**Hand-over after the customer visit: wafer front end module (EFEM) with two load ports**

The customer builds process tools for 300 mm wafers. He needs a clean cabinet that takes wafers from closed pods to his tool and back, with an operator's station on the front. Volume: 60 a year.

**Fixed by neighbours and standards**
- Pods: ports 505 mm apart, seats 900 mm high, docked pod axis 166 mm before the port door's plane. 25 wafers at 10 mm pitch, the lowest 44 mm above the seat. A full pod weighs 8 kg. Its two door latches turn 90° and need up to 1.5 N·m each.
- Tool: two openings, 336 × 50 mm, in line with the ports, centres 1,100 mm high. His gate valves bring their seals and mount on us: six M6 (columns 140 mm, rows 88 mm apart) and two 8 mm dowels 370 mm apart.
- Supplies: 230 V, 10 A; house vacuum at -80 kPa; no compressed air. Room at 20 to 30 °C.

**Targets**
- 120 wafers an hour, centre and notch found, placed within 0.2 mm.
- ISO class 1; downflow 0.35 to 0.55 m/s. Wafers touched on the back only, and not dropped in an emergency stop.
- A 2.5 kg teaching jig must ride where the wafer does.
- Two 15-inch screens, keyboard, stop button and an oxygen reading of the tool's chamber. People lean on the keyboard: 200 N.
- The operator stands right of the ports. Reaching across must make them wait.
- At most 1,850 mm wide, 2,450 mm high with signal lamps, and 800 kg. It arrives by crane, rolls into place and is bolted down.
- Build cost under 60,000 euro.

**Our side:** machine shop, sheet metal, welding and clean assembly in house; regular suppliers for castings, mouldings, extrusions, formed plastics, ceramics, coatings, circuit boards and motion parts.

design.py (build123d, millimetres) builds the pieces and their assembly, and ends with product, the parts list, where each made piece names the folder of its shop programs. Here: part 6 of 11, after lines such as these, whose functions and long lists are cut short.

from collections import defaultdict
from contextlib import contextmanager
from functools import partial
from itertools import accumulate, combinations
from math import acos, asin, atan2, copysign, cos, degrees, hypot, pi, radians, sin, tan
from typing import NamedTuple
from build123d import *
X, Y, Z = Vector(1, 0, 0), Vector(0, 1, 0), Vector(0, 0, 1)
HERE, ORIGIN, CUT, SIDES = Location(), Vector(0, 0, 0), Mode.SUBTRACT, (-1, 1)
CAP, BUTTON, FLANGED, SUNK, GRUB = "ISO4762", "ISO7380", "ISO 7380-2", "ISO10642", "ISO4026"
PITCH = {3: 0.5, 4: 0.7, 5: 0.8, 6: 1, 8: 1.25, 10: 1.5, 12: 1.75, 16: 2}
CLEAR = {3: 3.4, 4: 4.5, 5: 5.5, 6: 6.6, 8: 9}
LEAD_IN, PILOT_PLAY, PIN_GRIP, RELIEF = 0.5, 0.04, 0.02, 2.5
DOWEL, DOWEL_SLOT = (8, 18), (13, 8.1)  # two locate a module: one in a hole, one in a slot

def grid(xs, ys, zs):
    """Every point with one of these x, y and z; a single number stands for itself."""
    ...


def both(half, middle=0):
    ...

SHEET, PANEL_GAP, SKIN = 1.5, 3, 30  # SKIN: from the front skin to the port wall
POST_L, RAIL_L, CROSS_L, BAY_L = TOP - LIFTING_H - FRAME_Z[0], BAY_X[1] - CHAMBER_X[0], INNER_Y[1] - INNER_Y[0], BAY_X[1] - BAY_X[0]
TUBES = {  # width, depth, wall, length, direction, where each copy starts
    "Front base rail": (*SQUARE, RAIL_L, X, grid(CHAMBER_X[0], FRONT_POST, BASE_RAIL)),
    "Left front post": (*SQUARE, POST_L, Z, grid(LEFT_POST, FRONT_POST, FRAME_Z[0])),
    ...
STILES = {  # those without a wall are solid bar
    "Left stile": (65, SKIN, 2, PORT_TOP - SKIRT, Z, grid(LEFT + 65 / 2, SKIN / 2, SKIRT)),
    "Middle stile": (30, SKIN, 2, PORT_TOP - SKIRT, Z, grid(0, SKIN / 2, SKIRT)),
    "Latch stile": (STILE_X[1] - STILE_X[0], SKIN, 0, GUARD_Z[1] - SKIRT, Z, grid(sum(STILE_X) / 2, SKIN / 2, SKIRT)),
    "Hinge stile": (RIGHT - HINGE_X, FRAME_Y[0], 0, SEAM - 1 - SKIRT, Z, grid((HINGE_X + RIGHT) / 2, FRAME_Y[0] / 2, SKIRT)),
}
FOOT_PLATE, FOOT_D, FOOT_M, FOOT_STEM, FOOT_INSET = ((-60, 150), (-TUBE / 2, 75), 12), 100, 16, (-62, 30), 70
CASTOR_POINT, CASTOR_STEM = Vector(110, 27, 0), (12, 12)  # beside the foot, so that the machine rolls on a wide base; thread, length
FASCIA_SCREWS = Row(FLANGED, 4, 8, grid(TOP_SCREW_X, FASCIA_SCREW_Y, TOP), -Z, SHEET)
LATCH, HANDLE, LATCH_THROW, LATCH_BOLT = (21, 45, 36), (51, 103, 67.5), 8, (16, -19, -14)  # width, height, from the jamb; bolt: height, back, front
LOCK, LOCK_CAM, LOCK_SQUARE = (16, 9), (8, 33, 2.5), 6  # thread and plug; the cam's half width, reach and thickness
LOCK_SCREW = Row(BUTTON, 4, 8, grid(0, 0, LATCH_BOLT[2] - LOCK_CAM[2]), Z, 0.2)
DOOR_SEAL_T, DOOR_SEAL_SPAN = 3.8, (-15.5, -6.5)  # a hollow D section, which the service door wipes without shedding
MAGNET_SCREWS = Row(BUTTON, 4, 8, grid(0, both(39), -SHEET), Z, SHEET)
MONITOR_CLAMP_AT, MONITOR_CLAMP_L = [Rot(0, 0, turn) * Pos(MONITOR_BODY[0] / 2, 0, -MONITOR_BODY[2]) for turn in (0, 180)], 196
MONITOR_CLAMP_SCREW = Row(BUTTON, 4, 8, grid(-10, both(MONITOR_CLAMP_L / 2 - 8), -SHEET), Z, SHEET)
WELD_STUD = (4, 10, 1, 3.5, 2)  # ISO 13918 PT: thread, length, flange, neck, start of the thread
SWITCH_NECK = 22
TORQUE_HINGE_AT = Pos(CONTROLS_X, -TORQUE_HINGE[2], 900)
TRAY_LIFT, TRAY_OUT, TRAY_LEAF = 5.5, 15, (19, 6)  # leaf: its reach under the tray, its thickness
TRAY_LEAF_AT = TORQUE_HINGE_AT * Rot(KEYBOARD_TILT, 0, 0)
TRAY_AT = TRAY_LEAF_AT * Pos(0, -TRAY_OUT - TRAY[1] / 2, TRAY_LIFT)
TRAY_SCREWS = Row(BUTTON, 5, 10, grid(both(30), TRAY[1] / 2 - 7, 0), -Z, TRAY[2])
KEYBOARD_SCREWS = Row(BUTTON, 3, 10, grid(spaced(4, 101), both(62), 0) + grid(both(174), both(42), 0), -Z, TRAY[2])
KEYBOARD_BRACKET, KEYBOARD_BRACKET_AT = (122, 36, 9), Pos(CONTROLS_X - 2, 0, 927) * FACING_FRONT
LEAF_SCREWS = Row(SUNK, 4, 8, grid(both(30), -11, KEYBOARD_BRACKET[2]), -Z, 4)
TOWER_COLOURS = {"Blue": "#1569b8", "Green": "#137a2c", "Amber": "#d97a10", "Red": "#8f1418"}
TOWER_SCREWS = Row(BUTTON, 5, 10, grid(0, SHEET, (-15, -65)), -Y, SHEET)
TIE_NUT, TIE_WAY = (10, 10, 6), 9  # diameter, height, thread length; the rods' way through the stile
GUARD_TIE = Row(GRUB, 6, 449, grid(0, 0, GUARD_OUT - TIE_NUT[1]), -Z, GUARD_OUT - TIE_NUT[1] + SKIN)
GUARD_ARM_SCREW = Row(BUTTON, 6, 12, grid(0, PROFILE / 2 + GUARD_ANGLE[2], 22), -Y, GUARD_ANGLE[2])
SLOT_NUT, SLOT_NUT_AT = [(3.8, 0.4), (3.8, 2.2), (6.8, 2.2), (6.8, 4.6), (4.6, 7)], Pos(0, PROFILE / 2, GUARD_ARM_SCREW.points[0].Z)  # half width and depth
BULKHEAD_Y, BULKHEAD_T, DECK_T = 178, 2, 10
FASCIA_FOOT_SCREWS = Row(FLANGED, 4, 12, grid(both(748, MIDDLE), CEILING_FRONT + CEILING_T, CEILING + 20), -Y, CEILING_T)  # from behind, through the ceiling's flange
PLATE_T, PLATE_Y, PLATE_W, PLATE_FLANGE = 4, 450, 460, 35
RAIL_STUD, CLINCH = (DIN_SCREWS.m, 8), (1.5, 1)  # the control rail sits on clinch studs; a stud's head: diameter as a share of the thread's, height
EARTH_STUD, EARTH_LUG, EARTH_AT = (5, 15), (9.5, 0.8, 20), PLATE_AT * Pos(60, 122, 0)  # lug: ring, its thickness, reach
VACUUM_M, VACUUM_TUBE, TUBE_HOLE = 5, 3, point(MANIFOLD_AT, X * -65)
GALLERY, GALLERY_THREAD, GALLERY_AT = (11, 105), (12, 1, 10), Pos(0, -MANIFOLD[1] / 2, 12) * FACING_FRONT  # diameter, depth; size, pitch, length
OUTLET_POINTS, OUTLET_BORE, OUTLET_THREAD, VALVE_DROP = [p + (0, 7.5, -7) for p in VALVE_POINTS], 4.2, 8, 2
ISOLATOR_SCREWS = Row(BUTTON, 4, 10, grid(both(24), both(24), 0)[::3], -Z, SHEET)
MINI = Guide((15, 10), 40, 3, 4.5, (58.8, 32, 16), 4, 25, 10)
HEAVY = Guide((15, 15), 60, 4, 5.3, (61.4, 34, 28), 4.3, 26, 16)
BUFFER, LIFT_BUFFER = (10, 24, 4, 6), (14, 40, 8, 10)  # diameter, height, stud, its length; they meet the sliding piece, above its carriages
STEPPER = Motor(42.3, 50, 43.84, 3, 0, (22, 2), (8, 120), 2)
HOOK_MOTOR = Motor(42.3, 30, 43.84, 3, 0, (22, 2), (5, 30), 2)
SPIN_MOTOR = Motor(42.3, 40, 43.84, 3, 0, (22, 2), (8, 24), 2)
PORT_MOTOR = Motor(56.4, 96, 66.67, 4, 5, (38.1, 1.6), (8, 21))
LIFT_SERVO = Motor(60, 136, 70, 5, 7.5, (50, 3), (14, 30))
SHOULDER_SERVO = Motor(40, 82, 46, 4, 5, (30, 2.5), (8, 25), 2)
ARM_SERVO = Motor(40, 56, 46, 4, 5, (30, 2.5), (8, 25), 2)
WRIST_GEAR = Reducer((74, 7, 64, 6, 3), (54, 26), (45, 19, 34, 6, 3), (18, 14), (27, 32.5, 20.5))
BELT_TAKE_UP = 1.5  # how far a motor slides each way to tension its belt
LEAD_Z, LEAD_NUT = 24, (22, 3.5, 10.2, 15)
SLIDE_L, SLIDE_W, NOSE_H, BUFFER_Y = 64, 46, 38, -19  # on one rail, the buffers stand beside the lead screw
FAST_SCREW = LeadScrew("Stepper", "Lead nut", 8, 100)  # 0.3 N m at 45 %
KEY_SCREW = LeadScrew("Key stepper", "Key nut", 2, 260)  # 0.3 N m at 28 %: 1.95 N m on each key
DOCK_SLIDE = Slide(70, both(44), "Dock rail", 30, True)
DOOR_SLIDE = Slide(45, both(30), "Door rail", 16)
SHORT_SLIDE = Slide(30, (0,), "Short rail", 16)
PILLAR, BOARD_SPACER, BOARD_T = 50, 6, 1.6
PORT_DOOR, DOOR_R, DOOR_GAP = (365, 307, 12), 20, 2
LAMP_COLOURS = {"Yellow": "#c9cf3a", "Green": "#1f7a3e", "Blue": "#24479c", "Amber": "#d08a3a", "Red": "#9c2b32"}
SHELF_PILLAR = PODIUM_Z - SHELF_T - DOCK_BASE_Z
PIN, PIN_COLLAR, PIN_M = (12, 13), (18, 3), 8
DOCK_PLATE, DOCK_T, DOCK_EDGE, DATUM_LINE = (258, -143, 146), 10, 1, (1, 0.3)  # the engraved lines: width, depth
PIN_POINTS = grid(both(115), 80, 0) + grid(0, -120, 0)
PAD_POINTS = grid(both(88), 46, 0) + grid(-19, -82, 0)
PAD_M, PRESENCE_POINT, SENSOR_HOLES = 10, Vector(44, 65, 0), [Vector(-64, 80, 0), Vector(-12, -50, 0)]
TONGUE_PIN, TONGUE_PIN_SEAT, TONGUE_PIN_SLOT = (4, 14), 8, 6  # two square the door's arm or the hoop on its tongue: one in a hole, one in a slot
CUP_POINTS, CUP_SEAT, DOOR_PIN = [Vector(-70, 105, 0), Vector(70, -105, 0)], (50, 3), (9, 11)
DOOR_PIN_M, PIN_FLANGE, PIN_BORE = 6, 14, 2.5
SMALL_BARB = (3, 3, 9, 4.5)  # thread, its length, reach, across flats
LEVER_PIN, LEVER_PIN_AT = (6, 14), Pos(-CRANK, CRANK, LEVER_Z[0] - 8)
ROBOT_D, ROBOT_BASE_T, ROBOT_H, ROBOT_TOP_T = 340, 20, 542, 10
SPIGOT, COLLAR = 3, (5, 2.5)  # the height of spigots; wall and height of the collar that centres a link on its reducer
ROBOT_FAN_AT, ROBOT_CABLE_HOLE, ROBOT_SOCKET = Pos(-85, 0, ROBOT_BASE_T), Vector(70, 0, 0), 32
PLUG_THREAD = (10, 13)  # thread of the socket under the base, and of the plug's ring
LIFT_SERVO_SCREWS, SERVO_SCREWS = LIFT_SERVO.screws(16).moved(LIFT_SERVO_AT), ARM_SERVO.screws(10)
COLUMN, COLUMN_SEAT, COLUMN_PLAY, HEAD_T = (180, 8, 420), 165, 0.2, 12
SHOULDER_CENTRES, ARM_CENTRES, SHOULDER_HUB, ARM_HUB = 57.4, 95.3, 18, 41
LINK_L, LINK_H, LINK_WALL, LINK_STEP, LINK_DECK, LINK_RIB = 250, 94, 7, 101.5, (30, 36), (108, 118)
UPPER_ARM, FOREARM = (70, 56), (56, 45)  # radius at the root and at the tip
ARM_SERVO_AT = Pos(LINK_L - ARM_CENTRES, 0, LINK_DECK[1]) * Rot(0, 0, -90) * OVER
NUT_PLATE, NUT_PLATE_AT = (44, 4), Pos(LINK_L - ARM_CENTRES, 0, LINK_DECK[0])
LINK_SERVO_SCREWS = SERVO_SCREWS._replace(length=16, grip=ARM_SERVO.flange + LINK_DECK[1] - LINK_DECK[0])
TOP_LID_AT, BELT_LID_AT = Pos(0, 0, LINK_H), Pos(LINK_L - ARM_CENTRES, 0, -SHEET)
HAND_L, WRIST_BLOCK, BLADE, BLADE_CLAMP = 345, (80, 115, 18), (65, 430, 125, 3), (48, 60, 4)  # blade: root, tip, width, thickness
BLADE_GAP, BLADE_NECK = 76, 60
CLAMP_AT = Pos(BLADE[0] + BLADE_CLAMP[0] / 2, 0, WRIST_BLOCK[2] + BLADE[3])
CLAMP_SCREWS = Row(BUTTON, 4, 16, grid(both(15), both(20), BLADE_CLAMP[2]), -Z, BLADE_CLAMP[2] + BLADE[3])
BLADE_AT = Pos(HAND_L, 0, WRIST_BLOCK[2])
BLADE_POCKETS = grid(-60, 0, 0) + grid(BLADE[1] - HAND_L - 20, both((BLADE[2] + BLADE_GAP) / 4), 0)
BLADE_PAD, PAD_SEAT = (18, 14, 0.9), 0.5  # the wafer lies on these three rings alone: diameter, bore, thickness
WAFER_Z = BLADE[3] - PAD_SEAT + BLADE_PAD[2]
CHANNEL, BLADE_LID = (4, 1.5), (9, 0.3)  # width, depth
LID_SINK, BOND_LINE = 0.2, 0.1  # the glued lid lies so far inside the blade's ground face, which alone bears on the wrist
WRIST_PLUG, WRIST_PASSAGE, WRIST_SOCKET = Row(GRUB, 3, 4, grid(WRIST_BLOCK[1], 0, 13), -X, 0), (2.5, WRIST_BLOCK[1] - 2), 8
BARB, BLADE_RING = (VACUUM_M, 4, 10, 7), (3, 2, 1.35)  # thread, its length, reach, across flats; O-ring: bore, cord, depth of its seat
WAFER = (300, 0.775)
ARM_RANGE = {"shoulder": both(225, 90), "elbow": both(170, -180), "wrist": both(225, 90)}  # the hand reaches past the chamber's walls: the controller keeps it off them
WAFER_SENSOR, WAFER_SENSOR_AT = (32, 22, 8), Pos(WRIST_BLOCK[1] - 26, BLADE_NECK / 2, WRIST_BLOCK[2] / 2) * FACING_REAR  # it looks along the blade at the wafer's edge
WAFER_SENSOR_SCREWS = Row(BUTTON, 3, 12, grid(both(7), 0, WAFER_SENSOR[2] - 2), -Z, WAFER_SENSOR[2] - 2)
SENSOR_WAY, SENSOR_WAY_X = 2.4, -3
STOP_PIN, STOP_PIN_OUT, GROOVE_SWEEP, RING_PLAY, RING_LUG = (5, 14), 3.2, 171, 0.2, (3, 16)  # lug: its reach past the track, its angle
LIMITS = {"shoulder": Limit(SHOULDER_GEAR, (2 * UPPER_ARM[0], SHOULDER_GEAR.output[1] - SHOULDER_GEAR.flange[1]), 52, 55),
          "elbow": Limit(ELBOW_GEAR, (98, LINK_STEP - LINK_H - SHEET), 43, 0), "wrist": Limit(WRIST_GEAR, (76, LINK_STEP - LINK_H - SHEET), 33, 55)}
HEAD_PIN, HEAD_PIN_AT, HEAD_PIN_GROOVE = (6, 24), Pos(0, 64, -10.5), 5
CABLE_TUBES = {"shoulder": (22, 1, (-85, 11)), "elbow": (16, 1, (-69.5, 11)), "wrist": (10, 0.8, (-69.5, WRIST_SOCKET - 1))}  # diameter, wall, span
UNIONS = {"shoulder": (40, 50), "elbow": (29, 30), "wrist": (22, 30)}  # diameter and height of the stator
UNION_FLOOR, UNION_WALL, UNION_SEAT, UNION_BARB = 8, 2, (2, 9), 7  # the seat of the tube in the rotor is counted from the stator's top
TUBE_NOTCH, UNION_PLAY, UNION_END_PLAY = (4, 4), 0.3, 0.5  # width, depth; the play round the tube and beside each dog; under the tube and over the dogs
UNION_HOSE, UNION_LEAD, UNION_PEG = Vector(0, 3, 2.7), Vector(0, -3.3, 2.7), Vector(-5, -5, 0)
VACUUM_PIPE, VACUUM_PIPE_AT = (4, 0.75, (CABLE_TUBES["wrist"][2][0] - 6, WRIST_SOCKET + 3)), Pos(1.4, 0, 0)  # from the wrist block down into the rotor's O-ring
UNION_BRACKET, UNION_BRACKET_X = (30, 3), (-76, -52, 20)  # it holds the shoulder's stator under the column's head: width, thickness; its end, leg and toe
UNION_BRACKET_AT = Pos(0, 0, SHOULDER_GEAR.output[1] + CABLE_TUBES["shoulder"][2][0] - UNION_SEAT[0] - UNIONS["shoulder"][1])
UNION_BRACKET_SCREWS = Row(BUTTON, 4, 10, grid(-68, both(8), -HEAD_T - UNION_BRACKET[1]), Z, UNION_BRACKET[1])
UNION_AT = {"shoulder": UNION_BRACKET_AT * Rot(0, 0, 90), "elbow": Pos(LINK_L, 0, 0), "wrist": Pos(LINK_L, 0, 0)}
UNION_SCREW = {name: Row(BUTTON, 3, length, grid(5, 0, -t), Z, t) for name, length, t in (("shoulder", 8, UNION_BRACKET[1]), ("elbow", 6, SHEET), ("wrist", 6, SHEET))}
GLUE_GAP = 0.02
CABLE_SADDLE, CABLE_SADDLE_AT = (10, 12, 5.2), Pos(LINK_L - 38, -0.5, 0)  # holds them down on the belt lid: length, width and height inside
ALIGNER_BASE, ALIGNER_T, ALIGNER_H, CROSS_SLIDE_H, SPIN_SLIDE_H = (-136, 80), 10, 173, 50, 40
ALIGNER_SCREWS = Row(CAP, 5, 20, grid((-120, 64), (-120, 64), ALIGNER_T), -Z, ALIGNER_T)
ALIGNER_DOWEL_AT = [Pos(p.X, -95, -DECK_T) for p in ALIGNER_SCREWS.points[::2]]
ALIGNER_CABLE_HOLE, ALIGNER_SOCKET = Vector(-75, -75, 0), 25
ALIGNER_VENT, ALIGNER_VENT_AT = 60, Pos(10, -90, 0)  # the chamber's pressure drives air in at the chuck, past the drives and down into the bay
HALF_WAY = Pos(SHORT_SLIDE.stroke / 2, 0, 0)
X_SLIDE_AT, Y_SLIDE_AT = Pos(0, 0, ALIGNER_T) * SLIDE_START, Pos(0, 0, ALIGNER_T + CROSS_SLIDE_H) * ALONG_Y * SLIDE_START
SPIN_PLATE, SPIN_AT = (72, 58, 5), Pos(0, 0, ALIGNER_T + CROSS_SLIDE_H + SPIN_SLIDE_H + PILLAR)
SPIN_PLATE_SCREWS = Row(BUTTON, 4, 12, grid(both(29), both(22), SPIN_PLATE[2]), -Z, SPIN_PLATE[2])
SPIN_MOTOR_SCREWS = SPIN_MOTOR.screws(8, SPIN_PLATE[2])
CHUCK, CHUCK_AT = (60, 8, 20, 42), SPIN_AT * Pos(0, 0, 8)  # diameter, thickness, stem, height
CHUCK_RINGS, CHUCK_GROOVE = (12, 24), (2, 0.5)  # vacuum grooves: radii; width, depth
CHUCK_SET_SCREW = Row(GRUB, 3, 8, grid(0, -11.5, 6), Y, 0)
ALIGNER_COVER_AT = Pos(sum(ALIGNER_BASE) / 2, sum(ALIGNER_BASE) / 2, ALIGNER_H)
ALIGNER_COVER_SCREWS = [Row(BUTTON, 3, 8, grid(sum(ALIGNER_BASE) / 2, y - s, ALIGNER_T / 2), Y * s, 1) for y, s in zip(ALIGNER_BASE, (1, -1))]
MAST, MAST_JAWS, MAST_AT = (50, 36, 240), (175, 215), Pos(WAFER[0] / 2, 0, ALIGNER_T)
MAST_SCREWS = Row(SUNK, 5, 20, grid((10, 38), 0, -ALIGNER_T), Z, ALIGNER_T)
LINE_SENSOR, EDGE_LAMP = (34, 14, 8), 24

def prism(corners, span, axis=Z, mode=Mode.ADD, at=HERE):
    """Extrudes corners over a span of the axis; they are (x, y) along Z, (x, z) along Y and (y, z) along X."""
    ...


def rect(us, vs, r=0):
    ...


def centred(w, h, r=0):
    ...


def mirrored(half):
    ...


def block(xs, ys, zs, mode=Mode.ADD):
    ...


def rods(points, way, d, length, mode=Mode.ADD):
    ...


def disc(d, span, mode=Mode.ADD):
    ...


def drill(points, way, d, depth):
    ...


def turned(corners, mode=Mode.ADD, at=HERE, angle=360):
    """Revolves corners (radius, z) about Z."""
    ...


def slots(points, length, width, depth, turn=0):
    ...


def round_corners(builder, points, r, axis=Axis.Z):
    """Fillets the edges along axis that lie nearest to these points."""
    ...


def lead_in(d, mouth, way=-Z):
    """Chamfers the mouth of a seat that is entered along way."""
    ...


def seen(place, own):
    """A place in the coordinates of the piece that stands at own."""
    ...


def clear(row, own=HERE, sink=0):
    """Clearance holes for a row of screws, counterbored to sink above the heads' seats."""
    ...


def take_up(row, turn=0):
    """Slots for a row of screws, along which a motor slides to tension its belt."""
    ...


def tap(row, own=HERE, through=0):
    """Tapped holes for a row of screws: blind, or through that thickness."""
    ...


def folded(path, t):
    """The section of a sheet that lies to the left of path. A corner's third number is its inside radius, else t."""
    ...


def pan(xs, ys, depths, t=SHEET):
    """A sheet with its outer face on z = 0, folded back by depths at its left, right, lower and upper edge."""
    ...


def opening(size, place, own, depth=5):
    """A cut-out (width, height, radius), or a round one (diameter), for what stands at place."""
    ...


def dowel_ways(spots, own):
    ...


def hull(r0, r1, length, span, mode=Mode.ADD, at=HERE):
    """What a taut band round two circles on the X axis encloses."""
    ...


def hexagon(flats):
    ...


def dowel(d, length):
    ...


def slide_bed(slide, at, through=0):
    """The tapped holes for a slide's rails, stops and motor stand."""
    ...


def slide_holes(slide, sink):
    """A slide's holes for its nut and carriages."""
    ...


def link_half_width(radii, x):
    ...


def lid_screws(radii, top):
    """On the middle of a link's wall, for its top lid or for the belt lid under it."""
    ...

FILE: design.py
def joint_face(name):
    """A collar centres what stands on z = 0 on that joint's reducer; inside it is the seat of the cable tube, beside it that of the stop pin."""
    limit, (wall, high) = LIMITS[name], COLLAR
    d = limit.gear.output[0]
    turned(rect(((d + PILOT_PLAY) / 2, d / 2 + wall), (-high, 0)))
    lead_in(d + PILOT_PLAY, Z * -high, Z)
    disc(limit.gear.shaft[0] + 4, (0, 2), CUT)
    disc(CABLE_TUBES[name][0] + GLUE_GAP, (0, CABLE_TUBES[name][2][1]), CUT)
    drill([limit.pin_at().position], Z, STOP_PIN[0] - PIN_GRIP, 2 * STOP_PIN[1])


def pin_groove(track, pin, middle, sweep, span):
    with BuildSketch(Plane.XY.offset(span[0])) as sketch:
        with BuildLine(mode=Mode.PRIVATE):
            way = CenterArc((0, 0), track, middle - sweep, 2 * sweep)
        SlotArc(way, pin + RING_PLAY)
    extrude(sketch.sketch, span[1] - span[0], dir=Z, mode=CUT)


def stop_ring(name):
    """z = 0 is the underside of the link. The shoulder's ring stops on a pin in the column's head, the others by a lug in a notch of the lid."""
    gear, (d, deep), track, swing = LIMITS[name]
    with BuildPart() as stop:
        disc(d, (-deep, -RING_PLAY))
        if name == "shoulder":
            disc(gear.flange[0] - 4, (-deep, HEAD_PIN_GROOVE - deep), CUT)  # clears the reducer's screws
            pin_groove(HEAD_PIN_AT.position.Y, HEAD_PIN[0], 0, swing, (-deep, HEAD_PIN_GROOVE - deep))
        else:
            turned(rect((track / 2, track + RING_LUG[0]), (-deep - SHEET, -deep)), at=Rot(0, 0, -RING_LUG[1] / 2), angle=RING_LUG[1])
        Hole((gear.body[0] + RING_PLAY) / 2)
        disc(gear.output[0] + 2 * COLLAR[0] + 1, (-STOP_PIN_OUT - RING_PLAY, 0), CUT)
        pin_groove(track, STOP_PIN[0], 180, GROOVE_SWEEP, (-STOP_PIN_OUT - RING_PLAY, 0))
    return stop.part


def make_shoulder_stop_ring():
    return stop_ring("shoulder")


def make_elbow_stop_ring():
    return stop_ring("elbow")


def make_wrist_stop_ring():
    return stop_ring("wrist")


def make_stop_pin():
    return dowel(*STOP_PIN)


def make_head_pin():
    return dowel(*HEAD_PIN)


def cable_tube(name):
    d, wall, span = CABLE_TUBES[name]
    with BuildPart() as sleeve:
        turned(rect((d / 2 - wall, d / 2), span))
        block(both(d), both(TUBE_NOTCH[0] / 2), (span[0], span[0] + TUBE_NOTCH[1]), CUT)
    return sleeve.part


def make_shoulder_tube():
    return cable_tube("shoulder")


def make_elbow_tube():
    return cable_tube("elbow")


def make_wrist_tube():
    return cable_tube("wrist")


def make_vacuum_pipe():
    d, wall, span = VACUUM_PIPE
    with BuildPart() as pipe:
        turned(rect((d / 2 - wall, d / 2), span))
    return pipe.part


def union_stator(name):
    """z = 0 is its seat; its barb and its lead look toward -x."""
    (d, high), rotor = UNIONS[name], CABLE_TUBES[name][0] + 2 * UNION_WALL
    with BuildPart() as stator:
        disc(d, (0, high))
        rods([UNION_PEG], -Z, 3, SHEET)
        rods([UNION_HOSE], -X, 2.4, d / 2 + UNION_BARB)
        disc(rotor + 0.06, (UNION_FLOOR, high), CUT)
        disc(rotor + 4.06, (high - 8.03, high - 3.97), CUT)  # bearing and seal
        drill([UNION_HOSE], -X, 1.5, d)
        drill([UNION_HOSE - Z], Z, 2, UNION_FLOOR)
        tap(UNION_SCREW[name])
    return stator.part


def union_rotor(name):
    high, (tube_d, wall, _) = UNIONS[name][1], CABLE_TUBES[name]
    floor, top = high + UNION_SEAT[0] - UNION_END_PLAY, high + UNION_SEAT[1]
    flank, tip = (TUBE_NOTCH[0] - UNION_PLAY) / 2, floor + TUBE_NOTCH[1]
    port = (VACUUM_PIPE_AT.position if name == "wrist" else Y * UNION_HOSE.Y) + Z * floor
    with BuildPart() as rotor:
        disc(tube_d + 2 * UNION_WALL, (UNION_FLOOR + 1.5, top))
        disc(tube_d + 2 * UNION_WALL + 4, (high - 8, high - 4))
        disc(tube_d + UNION_PLAY, (floor, top), CUT)
        lead_in(tube_d + UNION_PLAY, Z * top)
        for x in both(tube_d / 2):
            prism(mirrored([(flank, floor), (flank, tip - 2 * LEAD_IN), (flank - 2 * LEAD_IN, tip)]), both(wall, x), X)
        if name == "wrist":
            drill([port], -Z, VACUUM_PIPE[0], UNION_BARB)
        else:
            rods([port], Z, 2.4, UNION_BARB)
        drill([port + Z * UNION_BARB], -Z, 1.5, top)
    return rotor.part


def union_holes(name, own):
    clear(UNION_SCREW[name].moved(UNION_AT[name]), own)
    opening(CLEAR[3], UNION_AT[name] * Pos(UNION_PEG), own)


def make_shoulder_union_stator():
    return union_stator("shoulder")


def make_shoulder_union_rotor():
    return union_rotor("shoulder")


def make_elbow_union_stator():
    return union_stator("elbow")


def make_elbow_union_rotor():
    return union_rotor("elbow")


def make_wrist_union_stator():
    return union_stator("wrist")


def make_wrist_union_rotor():
    return union_rotor("wrist")


def make_union_bracket():
    (width, t), (end, leg, toe), high = UNION_BRACKET, UNION_BRACKET_X, -HEAD_T - UNION_BRACKET_AT.position.Z
    with BuildPart() as bracket:
        prism(folded([(toe, 0), (leg, 0), (leg, high), (end, high)], t), both(width / 2), Y)
        clear(UNION_BRACKET_SCREWS, UNION_BRACKET_AT)
        union_holes("shoulder", UNION_BRACKET_AT)
    return bracket.part


def make_cable_saddle():
    length, width, high = CABLE_SADDLE
    with BuildPart() as saddle:
        prism(folded(mirrored([(-width, 0), (-width / 2, 0), (-width / 2, high)]), 1), both(length / 2), X)
    return saddle.part


def link(radii, root_joint, tip_joint):
    """An arm link: it is screwed on the reducer at its root, and carries the reducer at its tip with that one's motor."""
    root, tip = LIMITS[root_joint].gear, LIMITS[tip_joint].gear
    seat, motor, pilot = LINK_STEP - tip.output[1], LINK_L - ARM_CENTRES, ARM_SERVO.pilot[0] + 0.3
    inner, waist = [r - LINK_WALL for r in radii], link_half_width(radii, LINK_RIB[0]) - LINK_WALL
    with BuildPart() as arm:
        hull(*radii, LINK_L, (0, LINK_H))
        hull(*inner, LINK_L, (seat, LINK_H), CUT)
        hull(inner[0], waist, LINK_RIB[0] - waist, (root.output_screws().grip, LINK_H), CUT)
        prism(rect((LINK_RIB[1], motor + 28), both(28), 11), (LINK_DECK[1], LINK_H), mode=CUT)
        hull(motor - LINK_RIB[1], inner[1], ARM_CENTRES, (0, LINK_DECK[0]), CUT, Pos(motor, 0, 0))
        prism(rect((LINK_RIB[0] - 20, motor - 23), both(12), 11), (root.output_screws().grip, LINK_H), mode=CUT)  # cable and tube
        drill([X * LINK_L], Z, tip.body[0], LINK_H)
        lead_in(tip.body[0], Vector(LINK_L, 0, seat))
        joint_face(root_joint)
        slots([X * motor], pilot + 2 * BELT_TAKE_UP, pilot, LINK_DECK[1])
        take_up(SERVO_SCREWS.moved(ARM_SERVO_AT))
        clear(root.output_screws())
        for row in (tip.flange_screws().moved(Pos(LINK_L, 0, seat)), lid_screws(radii, True), lid_screws(radii, False)):
            tap(row)
    return arm.part


def top_lid(radii, tip_joint):
    tip, _, track, swing = LIMITS[tip_joint]
    notch = RING_LUG[1] + 2 * swing + degrees(RING_PLAY / track)
    with BuildPart() as lid:
        hull(*radii, LINK_L, (0, SHEET))
        drill([X * LINK_L], Z, tip.body[0] + 1, SHEET)
        turned(rect((track / 2, track + RING_LUG[0] + 0.5), (0, SHEET)), CUT, Pos(LINK_L, 0, 0) * Rot(0, 0, (sum(ARM_RANGE[tip_joint]) - notch) / 2), notch)
        clear(lid_screws(radii, True), TOP_LID_AT)
    return lid.part


def belt_lid(radii, tip_joint):
    with BuildPart() as lid:
        hull(link_half_width(radii, LINK_L - ARM_CENTRES), radii[1], ARM_CENTRES, (0, SHEET))
        clear(lid_screws(radii, False), BELT_LID_AT)
        union_holes(tip_joint, BELT_LID_AT)
    return lid.part


def make_nut_plate():
    side, t = NUT_PLATE
    with BuildPart() as plate:
        prism(centred(side, side, 5), (-t, 0))
        Hole(ARM_SERVO.pilot[0] / 2)
        tap(LINK_SERVO_SCREWS.moved(ARM_SERVO_AT), NUT_PLATE_AT, through=t)
    return plate.part


def make_upper_arm():
    return link(UPPER_ARM, "shoulder", "elbow")


def make_forearm():
    return link(FOREARM, "elbow", "wrist")


def make_upper_arm_lid():
    return top_lid(UPPER_ARM, "elbow")


def make_forearm_lid():
    return top_lid(FOREARM, "wrist")


def make_upper_arm_belt_lid():
    return belt_lid(UPPER_ARM, "elbow")


def make_forearm_belt_lid():
    return belt_lid(FOREARM, "wrist")


def make_wrist_block():
    (d, length, high), outlet, passage = WRIST_BLOCK, Vector(CLAMP_AT.position.X, 0, WRIST_BLOCK[2]), WRIST_PLUG.points[0]
    with BuildPart() as wrist:
        disc(d, (0, high))
        prism(rect((0, length), both(BLADE_NECK / 2), 4), (0, high))
        round_corners(wrist, grid(d / 3, both(BLADE_NECK / 2), high / 2), 12)
        joint_face("wrist")
        disc(CABLE_TUBES["wrist"][0] + GLUE_GAP, (0, WRIST_SOCKET), CUT)
        drill([passage], -X, *WRIST_PASSAGE)  # vacuum, from the axis to the blade
        drill([VACUUM_PIPE_AT.position], Z, VACUUM_PIPE[0] + BOND_LINE, passage.Z + 2)
        drill([outlet], -Z, 2, high - passage.Z)
        drill([outlet], -Z, BLADE_RING[0] + 2 * BLADE_RING[1], BLADE_RING[2])
        drill([X * SENSOR_WAY_X], Z, SENSOR_WAY, high)
        tap(WRIST_PLUG)
        tap(WAFER_SENSOR_SCREWS.moved(WAFER_SENSOR_AT))
        clear(WRIST_GEAR.output_screws(), sink=high)
        tap(CLAMP_SCREWS.moved(CLAMP_AT))
    return wrist.part


def make_wafer_sensor():
    (length, high, t), beam = WAFER_SENSOR, WRIST_BLOCK[2] / 2 + WAFER_Z + WAFER[1] / 2
    with BuildPart() as sensor:
        prism(rect(both(length / 2), (-5, high - 5), 1.5), (0, t))
        rods([Vector(-length / 2, beam, t / 2)], -X, 5, 1)  # lens
        clear(WAFER_SENSOR_SCREWS, sink=t)
    return sensor.part

def barb(m, length, reach, flats):
    with BuildPart() as fitting:
        turned([(0, length), (m / 2, length), (m / 2, 0), (1.2, 0), (1.2, 3 - reach), (1.6, 3 - reach), (1.1, -reach), (0, -reach)])
        prism(hexagon(flats), (-3, 0))
        Hole(0.75)
    return fitting.part


def make_hose_barb():
    return barb(*BARB)


def make_small_barb():
    return barb(*SMALL_BARB)


def make_blade_ring():
    bore, cord, _ = BLADE_RING
    with BuildPart() as seal:
        Torus((bore + cord) / 2, cord / 2)
    return seal.part


def blade_channel(width, depth, mode=Mode.ADD):
    """The fork along which vacuum runs from the blade's root to its three pockets."""
    heel, *tips = BLADE_POCKETS
    knees = [Vector(heel.X / 2, tip.Y) for tip in tips]
    with BuildSketch() as fork:
        for a, b in ((X * (CLAMP_AT.position.X - HAND_L), heel), *zip([heel] * 2, knees), *zip(knees, tips)):
            SlotCenterPoint((a + b) / 2, b, width)
    extrude(fork.sketch, depth, dir=Z, mode=mode)


def make_blade_lid():
    with BuildPart() as lid:
        blade_channel(*BLADE_LID)
        drill([X * (CLAMP_AT.position.X - HAND_L)], Z, 2.5, BLADE_LID[1])
    return lid.part


def make_blade():
    root, tip, width, t = BLADE[0] - HAND_L, BLADE[1] - HAND_L, *BLADE[2:]
    half = [(root, BLADE_NECK / 2, 3), (-120, BLADE_NECK / 2, 60), (-50, width / 2, 60), (tip, width / 2, 10), (tip, BLADE_GAP / 2, 10), (-BLADE_GAP / 2, BLADE_GAP / 2, 36)]
    with BuildPart() as blade:
        prism(half + [(x, -y, r) for x, y, r in reversed(half)], (0, t))
        drill([p + Z * t for p in BLADE_POCKETS], -Z, BLADE_PAD[0] + 0.4, PAD_SEAT)
        drill(BLADE_POCKETS, Z, 2, t)
        blade_channel(*CHANNEL, CUT)
        blade_channel(BLADE_LID[0] + 0.4, LID_SINK + BLADE_LID[1] + BOND_LINE, CUT)
        clear(CLAMP_SCREWS.moved(CLAMP_AT), BLADE_AT)
    return blade.part


def make_blade_pad():
    d, bore, t = BLADE_PAD
    with BuildPart() as pad:
        turned(rect((bore / 2, d / 2), (0, t)))
    return pad.part


def make_blade_clamp():
    with BuildPart() as clamp:
        prism(centred(*BLADE_CLAMP[:2], 4), (0, BLADE_CLAMP[2]))
        clear(CLAMP_SCREWS)
    return clamp.part


def make_wafer():
    d, t = WAFER
    with BuildPart() as wafer:
        disc(d, (0, t))
        prism([(1 - d / 2, 0), (-1 - d / 2, 2), (-1 - d / 2, -2)], (0, t), mode=CUT)
    return wafer.part


# ---- Aligner
def make_aligner_base():
    with BuildPart() as base:
        prism(rect(ALIGNER_BASE, ALIGNER_BASE, 4), (0, ALIGNER_T))
        block((0, MAST_AT.position.X + MAST[0]), both(MAST[1] / 2), (0, ALIGNER_T))
        round_corners(base, grid(ALIGNER_BASE[1], both(MAST[1] / 2), ALIGNER_T / 2), 6)
        drill([ALIGNER_CABLE_HOLE], Z, ALIGNER_SOCKET, ALIGNER_T)
        opening(ALIGNER_VENT, ALIGNER_VENT_AT, HERE, depth=ALIGNER_T)
        slide_bed(SHORT_SLIDE, X_SLIDE_AT, ALIGNER_T)
        dowel_ways(ALIGNER_DOWEL_AT, HERE)
        clear(ALIGNER_SCREWS)
        clear(MAST_SCREWS.moved(MAST_AT))
        for row in ALIGNER_COVER_SCREWS:
            tap(row)
    return base.part


def make_cross_slide():
    with BuildPart() as slide:
        block((0, SLIDE_L), both(SLIDE_W / 2), (MINI.block[2], CROSS_SLIDE_H))
        prism(rect(both(36, SLIDE_L / 2), (-80, 61), 4), (CROSS_SLIDE_H - 10, CROSS_SLIDE_H))
        slide_holes(SHORT_SLIDE, CROSS_SLIDE_H)
        slide_bed(SHORT_SLIDE, seen(Y_SLIDE_AT, X_SLIDE_AT * HALF_WAY), 10)
    return slide.part


def make_spin_slide():
    with BuildPart() as slide:
        block((0, SLIDE_L), both(SPIN_PLATE[0] / 2), (MINI.block[2], SPIN_SLIDE_H))
        slide_holes(SHORT_SLIDE, SPIN_SLIDE_H)
        tap(SPIN_PLATE_SCREWS.moved(SPIN_AT), Y_SLIDE_AT * HALF_WAY, through=PILLAR + 8)
    return slide.part


def make_spin_plate():
    with BuildPart() as plate:
        prism(centred(*SPIN_PLATE[:2], 4), (0, SPIN_PLATE[2]))
        Hole(SPIN_MOTOR.pilot[0] / 2 + 0.05)
        clear(SPIN_PLATE_SCREWS)
        clear(SPIN_MOTOR_SCREWS)
    return plate.part


def make_aligner_chuck():
    d, t, stem, high = CHUCK
    with BuildPart() as chuck:
        turned([(1.5, 0), (stem / 2, 0), (stem / 2, high - t, 3), (d / 2, high - t), (d / 2, high), (1.5, high)])
        disc(SPIN_MOTOR.shaft[0], (0, SPIN_MOTOR.shaft[1] - seen(CHUCK_AT, SPIN_AT).position.Z), CUT)
        for r in CHUCK_RINGS:
            turned(rect(both(CHUCK_GROOVE[0] / 2, r), (high - CHUCK_GROOVE[1], high)), CUT)
        prism(centred(2 * CHUCK_RINGS[1], CHUCK_GROOVE[0]), (high - CHUCK_GROOVE[1], high), mode=CUT)
        drill([p - Y for p in CHUCK_SET_SCREW.points], Y, CHUCK_SET_SCREW.m, CHUCK_SET_SCREW.length + 3)
    return chuck.part


def make_aligner_cover():
    half, chuck = (ALIGNER_BASE[1] - ALIGNER_BASE[0]) / 2 + 1, seen(HERE, ALIGNER_COVER_AT).position
    with BuildPart() as cover:
        pan(both(half), both(half), [ALIGNER_H - gap for gap in (1, ALIGNER_T + 6, 1, 1)], 1)  # the mast's foot and cables pass under one side
        drill([chuck], Z, CHUCK[0] + 8, 2 * ALIGNER_H)
        for row in ALIGNER_COVER_SCREWS:
            clear(row, ALIGNER_COVER_AT)
    return cover.part


def make_sensor_mast():
    (deep, width, high), lower, upper, nose, throat = MAST, MAST_JAWS[0] - LINE_SENSOR[2], MAST_JAWS[1], -22, 26
    with BuildPart() as mast:
        prism([(0, 0), (deep, 0), (deep, high, 8), (nose, high, 4), (nose, upper), (throat, upper, 8), (throat, lower, 8), (nose, lower), (nose, lower - 10), (0, lower - 32, 10)], both(width / 2), Y)
        disc(EDGE_LAMP, (upper, high), CUT)
        tap(MAST_SCREWS)
    return mast.part


def make_line_sensor():
    with BuildPart() as sensor:
        prism(centred(*LINE_SENSOR[:2], 3), (-LINE_SENSOR[2], 0))
    return sensor.part


def make_edge_lamp():
    with BuildPart() as lamp:
        disc(EDGE_LAMP, (MAST_JAWS[1] - MAST[2], 0))
        turned([(0, 0), (15, 0), (15, 24, 8), (0, 24)])
    return lamp.part


# ---- The pieces
STEEL, SHEET_STEEL, GALVANISED, TOOLING_PLATE = "mild steel S235", "steel DC01", "galvanised steel DX51D", "aluminium tooling plate"
STAINLESS, BAR_STAINLESS, ALUMINIUM, SHEET_ALUMINIUM = "stainless steel 304", "stainless steel 303", "aluminium 6061-T6", "aluminium 5052-H32"
WHITE, IVORY, SLATE, GREY, BLACK, ANODISED, BRUSHED = "#dadddc paint", "#d9d6cd paint", "#4d687c paint", "#8f9492 paint", "black plastic", "aluminium", "stainless steel"
pieces = {}


def made(material, finish, *names, **more):
    for name in names:
        pieces[name] = {"folder": name.lower().replace(" ", "_"), "material": material, "finish": finish, **more}


def bought(sold_as, *parts):
    """One unit as sold; each of its parts is (name, material, finish, grams) or has its threads as well."""
    for name, material, finish, grams, *threads in parts:
        pieces[name] = {"bought": sold_as, "material": material, "finish": finish, "grams": grams} | ({"threads": sum(threads, [])} if threads else {})


def thread(male, d, span, pitch=None, points=(ORIGIN,), way=Z):
    return [{"male": male, "d": d, "pitch": pitch or PITCH[d], "from": list(p + way * span[0]), "to": list(p + way * span[1])} for p in points]


def tapped(row, depth=None):
    return thread(False, row.m, (row.grip, row.grip + depth if depth else row.length + 3 * PITCH[row.m]), points=row.points, way=row.way)


def motor_unit(name, sold_as, motor, grams, *shaft_threads):
    case_threads = [] if motor.flange else [tapped(motor.screws(0), 4.5)]
    bought(sold_as, (f"{name} case", "aluminium and steel", "black paint", grams[0], *case_threads), (f"{name} shaft", "steel C45", "steel", grams[1], *shaft_threads))


def gear_unit(name, sold_as, gear, grams):
    bought(sold_as, (f"{name} reducer housing", "alloy steel", "grey steel", grams[0]),
           (f"{name} reducer output", "bearing steel", "bright steel", grams[1], tapped(gear.output_screws().moved(Pos(0, 0, gear.output[1])), 1.5 * gear.output[4])),
           (f"{name} reducer input", "alloy steel", "bright steel", grams[2], tapped(gear.pulley_screws(0).moved(Pos(0, 0, -gear.inlet[1])), 4.5)))


made(STEEL, WHITE, *TUBES, *STILES, "Port wall", "Robot seat", "Foot plate", "Header boss", "Fascia boss", "Bracket backing", "Door tube")
made(SHEET_STEEL, WHITE, "Fascia", "Monitor hood", "Header", "Left panel", "Right panel", "Chamber back", "Bay back", "Upper door", "Lower door", "Service door",
     "Back stiffener", "Door stiffener", "Cable trough")
made(SHEET_ALUMINIUM, WHITE, "Roof")
made(SHEET_STEEL, "black paint", "Analyser panel")
made(SHEET_STEEL, "#3a4148 paint", "Dock shield")
made(SHEET_STEEL, IVORY, "Lower cover", "Cover floor")
made(GALVANISED, "zinc steel", "Bay floor", "Mounting plate")
made(STAINLESS, BRUSHED, "Chamber floor", "Partition", "Bulkhead", "Ceiling", "Button plate", "Keyboard tray", "Aligner cover", "Blade clamp", "Blade lid",
     "Pane frame", "Fan guard", "Union bracket", "Vacuum pipe")
made(STAINLESS, BRUSHED, "Nut plate", threads=tapped(LINK_SERVO_SCREWS.moved(seen(ARM_SERVO_AT, NUT_PLATE_AT)), NUT_PLATE[1]))
made(SHEET_ALUMINIUM, ANODISED, "Under tray", "Door cover", "Robot shell", "Upper arm lid", "Forearm lid", "Upper arm belt lid", "Forearm belt lid")
made("aluminium 6063-T6", "#8b9094 paint", "Guard post", "Guard arm")
made(ALUMINIUM, WHITE, "Keyboard bracket")
made(TOOLING_PLATE, IVORY, "Port plate")
made(ALUMINIUM, IVORY, "Port bezel", "Port side bar")
made(ALUMINIUM, SLATE, "Seal frame", "Port sill")
made(ALUMINIUM, ANODISED, "Deck", "Dock base", "Slit frame", "Stepper stand", "Cover post", "Dock gusset", "Dock saddle", "Lift table", "Lift motor bracket",
     "Support pad", "Tongue slide", "Door arm", "Key lever", "Key rod", "Mapper hoop", "Mapper finger", "Robot base", "Robot spine", "Robot post", "Robot top", "Chain mast",
     "Motor bridge", "Robot cheek", "Robot table", "Robot column", "Column head", "Motor hanger", "Upper arm", "Forearm", "Wrist block",
     "Aligner base", "Cross slide", "Spin slide", "Spin plate", "Sensor mast", "Mapper slide", "Vacuum manifold", "Shoulder pulley", "Elbow pulley", "Wrist pulley")
made(ALUMINIUM, ANODISED, "Dock plate", threads=thread(False, PIN_M, (0, -DOCK_T), points=PIN_POINTS) + thread(False, PAD_M, (0, -DOCK_T), 1, PAD_POINTS)
     + thread(False, PAD_M, (-3, -DOCK_T), 1, [PRESENCE_POINT]))
made(ALUMINIUM, GREY, "Port door", threads=thread(False, DOOR_PIN_M, (-CUP_SEAT[1], -PORT_DOOR[2]), points=CUP_POINTS))
made(BAR_STAINLESS, "grey steel", "Kinematic pin", threads=thread(True, PIN_M, (-RELIEF, 1 - DOCK_T)))
made(BAR_STAINLESS, BRUSHED, "Registration pin", threads=thread(True, DOOR_PIN_M, (-CUP_SEAT[1] - RELIEF, -PORT_DOOR[2]))
     + thread(False, SMALL_BARB[0], (-PORT_DOOR[2], SMALL_BARB[1] + 2 - PORT_DOOR[2])))
made(BAR_STAINLESS, BRUSHED, "Latch key", "Pod hook")
made("ABS", IVORY, "Shelf cover")
made("acrylic", BLACK, "Lamp panel", "Cover window")
made("PC ESD", "clear", "Service pane")
made("FR4", "green plastic", "Lamp board", "Port board")
made("PEEK ESD", BLACK, "Aligner chuck")
made("ceramic Al2O3", "#f1ecdc plastic", "Blade")
for colour, shade in LAMP_COLOURS.items():
    made("acrylic", f"{shade} plastic", f"{colour} lens", folder="lamp_lens")
made("PEEK ESD", BLACK, *(f"{name.title()} stop ring" for name in LIMITS))
made(STAINLESS, BRUSHED, *(f"{name.title()} tube" for name in CABLE_TUBES))
made("PEEK ESD", BLACK, "Blade pad")
made(STEEL, WHITE, "Slit beam", "Anchor bracket")

pieces["Nut"] = {"bought": "ISO4032 M4"}
for row, grams in ((FASCIA_SCREWS, 1.4), (FASCIA_FOOT_SCREWS, 1.8)):
    bought(f"button head screw with flange {FLANGED} M{row.m} x {row.length}, A2-70", (f"Flange screw M{row.m}x{row.length}", STAINLESS, BRUSHED, grams, thread(True, row.m, (0, -row.length))))
for name, (m, length), wall, grams in (("Rail stud", RAIL_STUD, BULKHEAD_T, 1), ("Earth stud", EARTH_STUD, PLATE_T, 2.6)):
    bought(f"self-clinching stud M{m} x {length} with ribbed head, hardened", (name, "stainless steel 420", BRUSHED, grams, thread(True, m, (wall, length))))
for name, (d, length) in (("Lever pin", LEVER_PIN), ("Locating pin", DOWEL), ("Stop pin", STOP_PIN), ("Tongue pin", TONGUE_PIN)):
    pieces[name] = {"bought": f"ISO2338 {d}x{length}"}
bought("hardened dowel pin ISO 8734 6 x 24", ("Head pin", "hardened steel, 60 HRC", "ground steel", 5.3))
bought("self-adhesive twin cable clamp for 10 and 8 mm", ("Twin cable clamp", "PA6", BLACK, 3))
bought("self-adhesive cable saddle 12 x 5", ("Cable saddle", "PA6", BLACK, 0.4))
bought("nylon P-clip for a 5 mm cable, hole 4.4", ("Cable clamp", "PA6", BLACK, 0.6))
bought("weld stud M4 x 10, ISO 13918 PT, steel 4.8, copper plated", ("Weld stud", STEEL, "copper plated steel", 0.9, thread(True, WELD_STUD[0], (WELD_STUD[4], WELD_STUD[1]))))
for name, m, length, grams in (("Pillar", 4, PILLAR, 16), ("Shelf pillar", 4, SHELF_PILLAR, 28), ("Board spacer", 3, BOARD_SPACER, 1.2)):
    bought(f"hexagon standoff, male and female, M{m} x {length}", (name, BAR_STAINLESS, BRUSHED, grams, thread(True, m, (0, -6)), thread(False, m, (length, max(length - 10, 1)))))
bought("levelling foot M16, stainless base 100, 1000 kg", ("Levelling foot", STAINLESS, BRUSHED, 620, thread(True, FOOT_M, FOOT_STEM)))
pieces["Foot nut"] = {"bought": "ISO4035 M16"}
bought("low heavy-duty swivel castor with stem M12 x 12, wheel 65, 500 kg", ("Castor fork", STEEL, "zinc steel", 620, thread(True, CASTOR_STEM[0], (0, CASTOR_STEM[1]))),
       ("Castor wheel", "PA6", "white plastic", 130))
bought("butt hinge 78, five knuckles", ("Hinge frame leaf", STAINLESS, BRUSHED, 85), ("Hinge door leaf", STAINLESS, BRUSHED, 55))
bought("flush slide latch 21 x 45, sprung, clip-in", ("Latch case", "PA6", "#3b3f42 plastic", 18), ("Latch slider", "zinc", "grey steel", 30))
bought("flush slide handle 51 x 103, sprung, clip-in", ("Handle case", "PA6", BLACK, 70), ("Handle slider", "zinc", "black paint", 110))
bought("key cam lock M16 x 14, quarter turn", ("Lock barrel", "zinc", "chrome", 16, thread(True, LOCK[0], (0, LATCH_BOLT[2] + 0.1), 1)),
       ("Lock plug", "brass C360", "nickel", 14, tapped(LOCK_SCREW)))
bought("straight cam 41 for the lock, square 6", ("Lock cam", STEEL, "zinc steel", 13))
bought("coded safety switch with locking magnet, 500 N, two channels, 24 V 5 W", ("Interlock switch", "PA6 and steel", "red plastic", 260))
bought("coded armature for the locking safety switch", ("Interlock magnet", "PA6 and steel", "red plastic", 150, tapped(MAGNET_SCREWS)))
bought("cabinet door interlock switch with plunger, 2 NC, 24 V", ("Door switch", "PA6", BLACK, 45))
bought("weld-on earth tab 6.3", ("Earth tab", STEEL, "steel", 1))
bought("earth bar with four screw terminals for 10 mm2, bolted by two M5", ("Earth bar", "brass C360", "nickel", 75))
bought("uninsulated ring terminal M5 for 2.5 mm2", ("Earth lug", "copper", "tin", 1))
bought("toothed lock washer DIN 6797 A 5.3", ("Earth washer", STEEL, "zinc steel", 0.2))
pieces["Earth nut"], pieces["Blade ring"] = {"bought": "ISO4032 M5"}, {"bought": "ORING 3x2", "material": "rubber FKM"}
bought("barb fitting M5 for tube 3 x 2", ("Hose barb", BAR_STAINLESS, BRUSHED, 2, thread(True, BARB[0], (0, BARB[1]))))
bought("barb fitting M3 for tube 3 x 2", ("Small barb", BAR_STAINLESS, BRUSHED, 0.6, thread(True, SMALL_BARB[0], (0, SMALL_BARB[1]))))
bought("RJ45 panel coupler 22", ("Host socket", "PA6", BLACK, 18, thread(True, SWITCH_NECK, (0, -30), 1)))
bought("panel socket M12, four poles, for the process tool's safety loop", ("Tool socket", "brass C360", "nickel", 18, thread(True, 12, (0, -16), 1)))
bought("ioniser bar 800, 24 V 10 W, with brackets", ("Ioniser", "ABS", "light grey plastic", 620))
bought("self-adhesive foam tape 15 x 4, closed cells", ("Filter gasket", "foam", "dark grey rubber", 30))
bought(f"self-adhesive foam tape 15 x 4, closed cells, {CROSS_L:g} long", ("Ceiling seal", "foam", "dark grey rubber", 6))
for name, length, grams in (("Door seal", 3020, 45), ("Hinge seal", 870, 13)):
    bought(f"self-adhesive EPDM hollow D profile 9 x {DOOR_SEAL_T}, slip coated, {length} long", (name, "rubber EPDM", "dark grey rubber", grams))
for name, sold_as, grams in (("Bulkhead", "rubber grommet for an 8 mm hole, bore 5, 2 mm panel", 0.5), ("Post", "sleeve grommet for an 8 mm hole, bore 5, 4 mm panel, 90 long", 2),
                             ("Ceiling", "grommet strip for 4 mm sheet, 200 long", 3), ("Floor", "grommet strip for 4 mm sheet, 380 long", 6)):
    bought(sold_as, (f"{name} grommet", "rubber EPDM", "black rubber", grams))
bought("15 inch touch monitor, panel mount, 24 V 20 W", ("Monitor case", "aluminium", "black paint", 2900, *(tapped(MONITOR_CLAMP_SCREW.moved(at)) for at in MONITOR_CLAMP_AT)),
       ("Monitor screen", "glass", "#2b323b paint", 450))
bought("panel clamp rail for the monitor", ("Monitor clamp", STEEL, "zinc steel", 122))
neck = thread(True, SWITCH_NECK, (0, -14), 1)
bought("emergency stop head 22, latching, with shroud", ("Stop shroud", "zinc", "chrome", 70, neck), ("Stop mushroom", "PA6", "#a5222c plastic", 12))
bought("push button head 22, green", ("Switch bezel", "PA6", BLACK, 12, neck), ("Reset cap", "PA6", "#0d7a4a plastic", 5))
bought("selector head 22, two positions", ("Selector bezel", "PA6", BLACK, 12, neck), ("Selector knob", "PA6", BLACK, 8))
for name, contacts in (("Stop contact block", "2 NC, positive opening"), ("Contact block", "2 NO")):
    bought(f"contact block 22 with ring nut, {contacts}, 24 V", (name, "PA6", "grey plastic", 35, thread(False, SWITCH_NECK, (0, -14), 1)))
bought("torque hinge 116, 3 N m, 90 degrees",
       ("Torque hinge door leaf", "zinc", "black paint", 150, tapped(LEAF_SCREWS.moved(seen(KEYBOARD_BRACKET_AT, TORQUE_HINGE_AT)), 5)),
       ("Torque hinge tray leaf", "zinc", "black paint", 130, tapped(TRAY_SCREWS.moved(seen(TRAY_AT, TRAY_LEAF_AT)), TRAY_LEAF[1])))
bought("stainless keyboard with trackball, USB", ("Keyboard", STAINLESS, BRUSHED, 1300, tapped(KEYBOARD_SCREWS)))
bought("oval cable grommet 44 x 20", ("Cable grommet", "rubber EPDM", "black rubber", 6))
bought("oxygen analyser, 230 V 50 W, with flow meter and built-in sample pump", ("Analyser case", "aluminium", "#b4b7b6 paint", 4900), ("Analyser face", "aluminium", "black paint", 300),
       ("Analyser display", "glass", "#8194b3 paint", 15), ("Analyser lamp", "PC", "#c0503a plastic", 2))
bought("wrist strap jack 22 with cap, 4 mm brass socket and solder tag", ("Earth jack", "PA6", BLACK, 14, neck), ("Earth jack cap", "TPE", "#c3cc2a plastic", 3))
bought("bulkhead pressure tap M8", ("Pressure tap", "PA6", BLACK, 1, thread(True, 8, (0, -14), 1)))
bought("cable gland M25", ("Mains gland", "PA6", "grey plastic", 20, thread(True, 25, (0, -10), 1.5)))
bought("panel socket M32, 42 contacts and a tube coupling", ("Robot socket", "aluminium", "nickel", 80, thread(True, ROBOT_SOCKET, (-PLUG_THREAD[0], ROBOT_BASE_T), 1.5)))
bought("angled plug M32 with coupling ring, 42 contacts and a tube coupling", ("Robot plug", "aluminium", "nickel", 110, thread(False, ROBOT_SOCKET, (-PLUG_THREAD[1], 0), 1.5)))
bought("panel socket M25, 26 contacts and a tube coupling", ("Aligner socket", "aluminium", "nickel", 22, thread(True, ALIGNER_SOCKET, (0, ALIGNER_T), 1.5)))
bought("bulkhead union for tube 6", ("Inlet union", "stainless steel 316", BRUSHED, 30, thread(True, 12, (0, -20), 1)))
for name, d, pitch, grams in (("Jack nut", SWITCH_NECK, 1, 8), ("Tap nut", 8, 1, 1.8), ("Gland nut", 25, 1.5, 13), ("Union nut", 12, 1, 4.5), ("Lock nut", LOCK[0], 1, 3.8)):
    bought(f"panel nut M{d} x {pitch}", (name, "brass C360", "nickel", grams, thread(False, d, (0, -4), pitch)))
bought("signal tower, four lamps, 24 V 6 W, with pole and wall bracket", ("Tower bracket", "aluminium", "#9a9c9a paint", 330, tapped(TOWER_SCREWS)),
       ("Tower pole", "aluminium", ANODISED, 70), ("Tower base", "PC", "#d9dad6 plastic", 110), ("Tower cap", "PC", "#d9dad6 plastic", 45),
       *((f"{colour} tier", "PC", f"{shade} plastic", 40) for colour, shade in TOWER_COLOURS.items()))
bought("angle bracket for profile 30", ("Guard angle", "aluminium", ANODISED, 13))
bought("end cap for profile 30", ("Guard cap", "PA6", BLACK, 4))
bought("threaded rod M6 x 455, A2-70", ("Tie rod", STAINLESS, BRUSHED, 80, thread(True, GUARD_TIE.m, (-GUARD_TIE.length, TIE_NUT[2]))))
bought("sleeve nut M6 with hexagon socket, 10 x 10, A2", ("Tie nut", STAINLESS, "blackened steel", 4, thread(False, GUARD_TIE.m, (0, TIE_NUT[2] + 1))))
bought("slide-in nut for slot 8, M6", ("Slot nut", STEEL, "zinc steel", 10, thread(False, GUARD_ARM_SCREW.m, (SLOT_NUT[0][1], SLOT_NUT[-1][1]), way=-Y)))
bought("one-sided light grid, 430 long, range 1.1 m, 24 V", ("Light grid", "aluminium", "#979c9d paint", 260))
bought("fan filter unit 1305 x 575, U15, 1092 m3/h, 230 V 170 W", ("Filter case", "aluminium", ANODISED, 26700), ("Filter fan", "PA6", BLACK, 4000))
bought("top hat rail 35 x 7.5, 420 long", ("Din rail", STEEL, "zinc steel", 140))
for name, sold_as, grams in (("Breaker", "circuit breaker 2-pole C10 230 V", 136), ("Contactor", "contactor 3-pole 25 A with mirror contact, coil 24 V DC", 254),
                             ("Power supply", "rail power supply 24 V 20 A 480 W", 1040), ("Safety relay", "safety relay 24 V, two channels, feedback loop, two instant and two delayed contacts", 193),
                             ("Logic controller", "PLC CPU, 14 in, 10 out, 110 wide, 24 V", 415), ("Pressure controller", "differential pressure controller 25 Pa, 24 V", 220),
                             ("Stepper drive", "stepper drive for three axes with encoder inputs, 24 V 2 A each", 450), ("Terminal block", "block of twenty rail terminals 4 mm2 32 A", 90),
                             ("Earth block", "block of four earth terminals 4 mm2", 60), ("End clamp", "rail end stop", 8),
                             ("Aligner controller", "line sensor controller, 24 V 5 W, with 5 V supply and clock for the sensor, three step outputs, RS-232", 210),
                             ("Circuit protector", "electronic circuit breaker 24 V, eight channels of 0.5 to 10 A", 480)):
    bought(f"{sold_as}, with rail clip", (name, "PA6", "light grey plastic", grams))
bought("slotted wiring duct 40 x 60", ("Wiring duct", "PVC", "grey plastic", 150))
bought("snap-on lid for wiring duct 40", ("Duct lid", "PVC", "grey plastic", 40))
bought("servo drive 0.4 kW, 230 V, 2.8 A, 40 x 168 x 170", ("Servo drive", "aluminium", "dark grey plastic", 1000))
bought("motion controller, four axes, 24 V 30 W", ("Motion controller", "aluminium", "dark grey paint", 1500))
bought("fanless computer, 24 V 60 W", ("Computer", "aluminium", "dark grey paint", 3200))
stud = thread(True, VACUUM_M, (0, -BARB[1]))
bought("3/2 solenoid valve for vacuum, M5 manifold stud with face gasket, 24 V 0.7 W", ("Vacuum valve", "brass C360", "nickel", 75, stud))
bought("vacuum switch M5 with gasket, 0 to -100 kPa, 24 V", ("Vacuum switch", "PBT", BLACK, 7, stud))
bought("push-in fitting M12 x 1 for tube 6, with hexagon socket and gasket", ("Inlet fitting", "brass C360", "nickel", 20, thread(True, GALLERY_THREAD[0], (0, -OUTLET_THREAD), GALLERY_THREAD[1])))
bought("lockable isolator 25 A, 2-pole", ("Isolator body", "PA6", "grey plastic", 180, tapped(ISOLATOR_SCREWS)), ("Isolator handle", "PA6", "red plastic", 40))
bought("fan 80 x 25, 24 V 2 W", ("Fan frame", "PBT-GF30", BLACK, 50), ("Fan rotor", "PBT-GF30", BLACK, 35))
bought("profile rail and carriage miniature 15, long, 6.37 kN", ("Mini carriage", "bearing steel", "ground steel", 92, tapped(MINI.block_screws(0, 0), 4)),
       *((slide.rail_piece, "bearing steel", "ground steel", round(1.06 * slide.rail_length())) for slide in (DOCK_SLIDE, DOOR_SLIDE, SHORT_SLIDE)))
bought("profile rail and carriage 15, standard, 11.4 kN", ("Lift carriage", "bearing steel", "ground steel", 180, tapped(HEAVY.block_screws(0, 0), 5)),
       ("Lift rail", "bearing steel", "ground steel", 618), ("Robot rail", "bearing steel", "ground steel", 680))
for name, (d, high, m, length), grams in (("End stop", BUFFER, 11), ("Lift stop", LIFT_BUFFER, 36)):
    bought(f"buffer pin {d} x {high}, M{m}, nickel plated, with a polyurethane sleeve", (name, "steel C45", "nickel", grams, thread(True, m, (0, -length))))
for unit in (FAST_SCREW, KEY_SCREW):
    sold_as = f"lead screw stepper motor 17 x 40, Tr8 x {unit.lead}, 120 long, 24 V 1.5 A, with multi-turn absolute encoder 10 long"
    motor_unit(unit.motor, sold_as, STEPPER, (300, 45), thread(True, STEPPER.shaft[0], (3, STEPPER.shaft[1]), unit.lead))
    bought(sold_as, (unit.nut, "brass C360", "brass", 14, thread(False, STEPPER.shaft[0], (-LEAD_NUT[1], LEAD_NUT[3] - LEAD_NUT[1]), unit.lead, way=X)))
motor_unit("Hook motor", "stepper motor 17, 42 x 20, 0.13 N m, 24 V 1 A, with angle encoder 10 long", HOOK_MOTOR, (145, 20))
motor_unit("Spin motor", "hollow-shaft stepper motor 17, 42 x 40, 0.42 N m, 24 V 1.5 A, with vacuum union", SPIN_MOTOR, (250, 45))
motor_unit("Port motor", "stepper motor 23, 56 x 56, 1.2 N m, 24 V 2.8 A, with brake and multi-turn absolute encoder", PORT_MOTOR, (930, 150))
motor_unit("Lift servo", "servo motor 400 W, 1.27 N m at 3000 rpm, flange 60, keyed shaft, absolute encoder, 24 V holding brake", LIFT_SERVO, (1357, 203))
motor_unit("Shoulder servo", "servo motor 100 W, 0.32 N m at 3000 rpm, flange 40, keyed shaft, absolute encoder", SHOULDER_SERVO, (435, 46))
motor_unit("Arm servo", "servo motor 50 W, 0.16 N m at 3000 rpm, flange 40, keyed shaft, absolute encoder", ARM_SERVO, (290, 35))
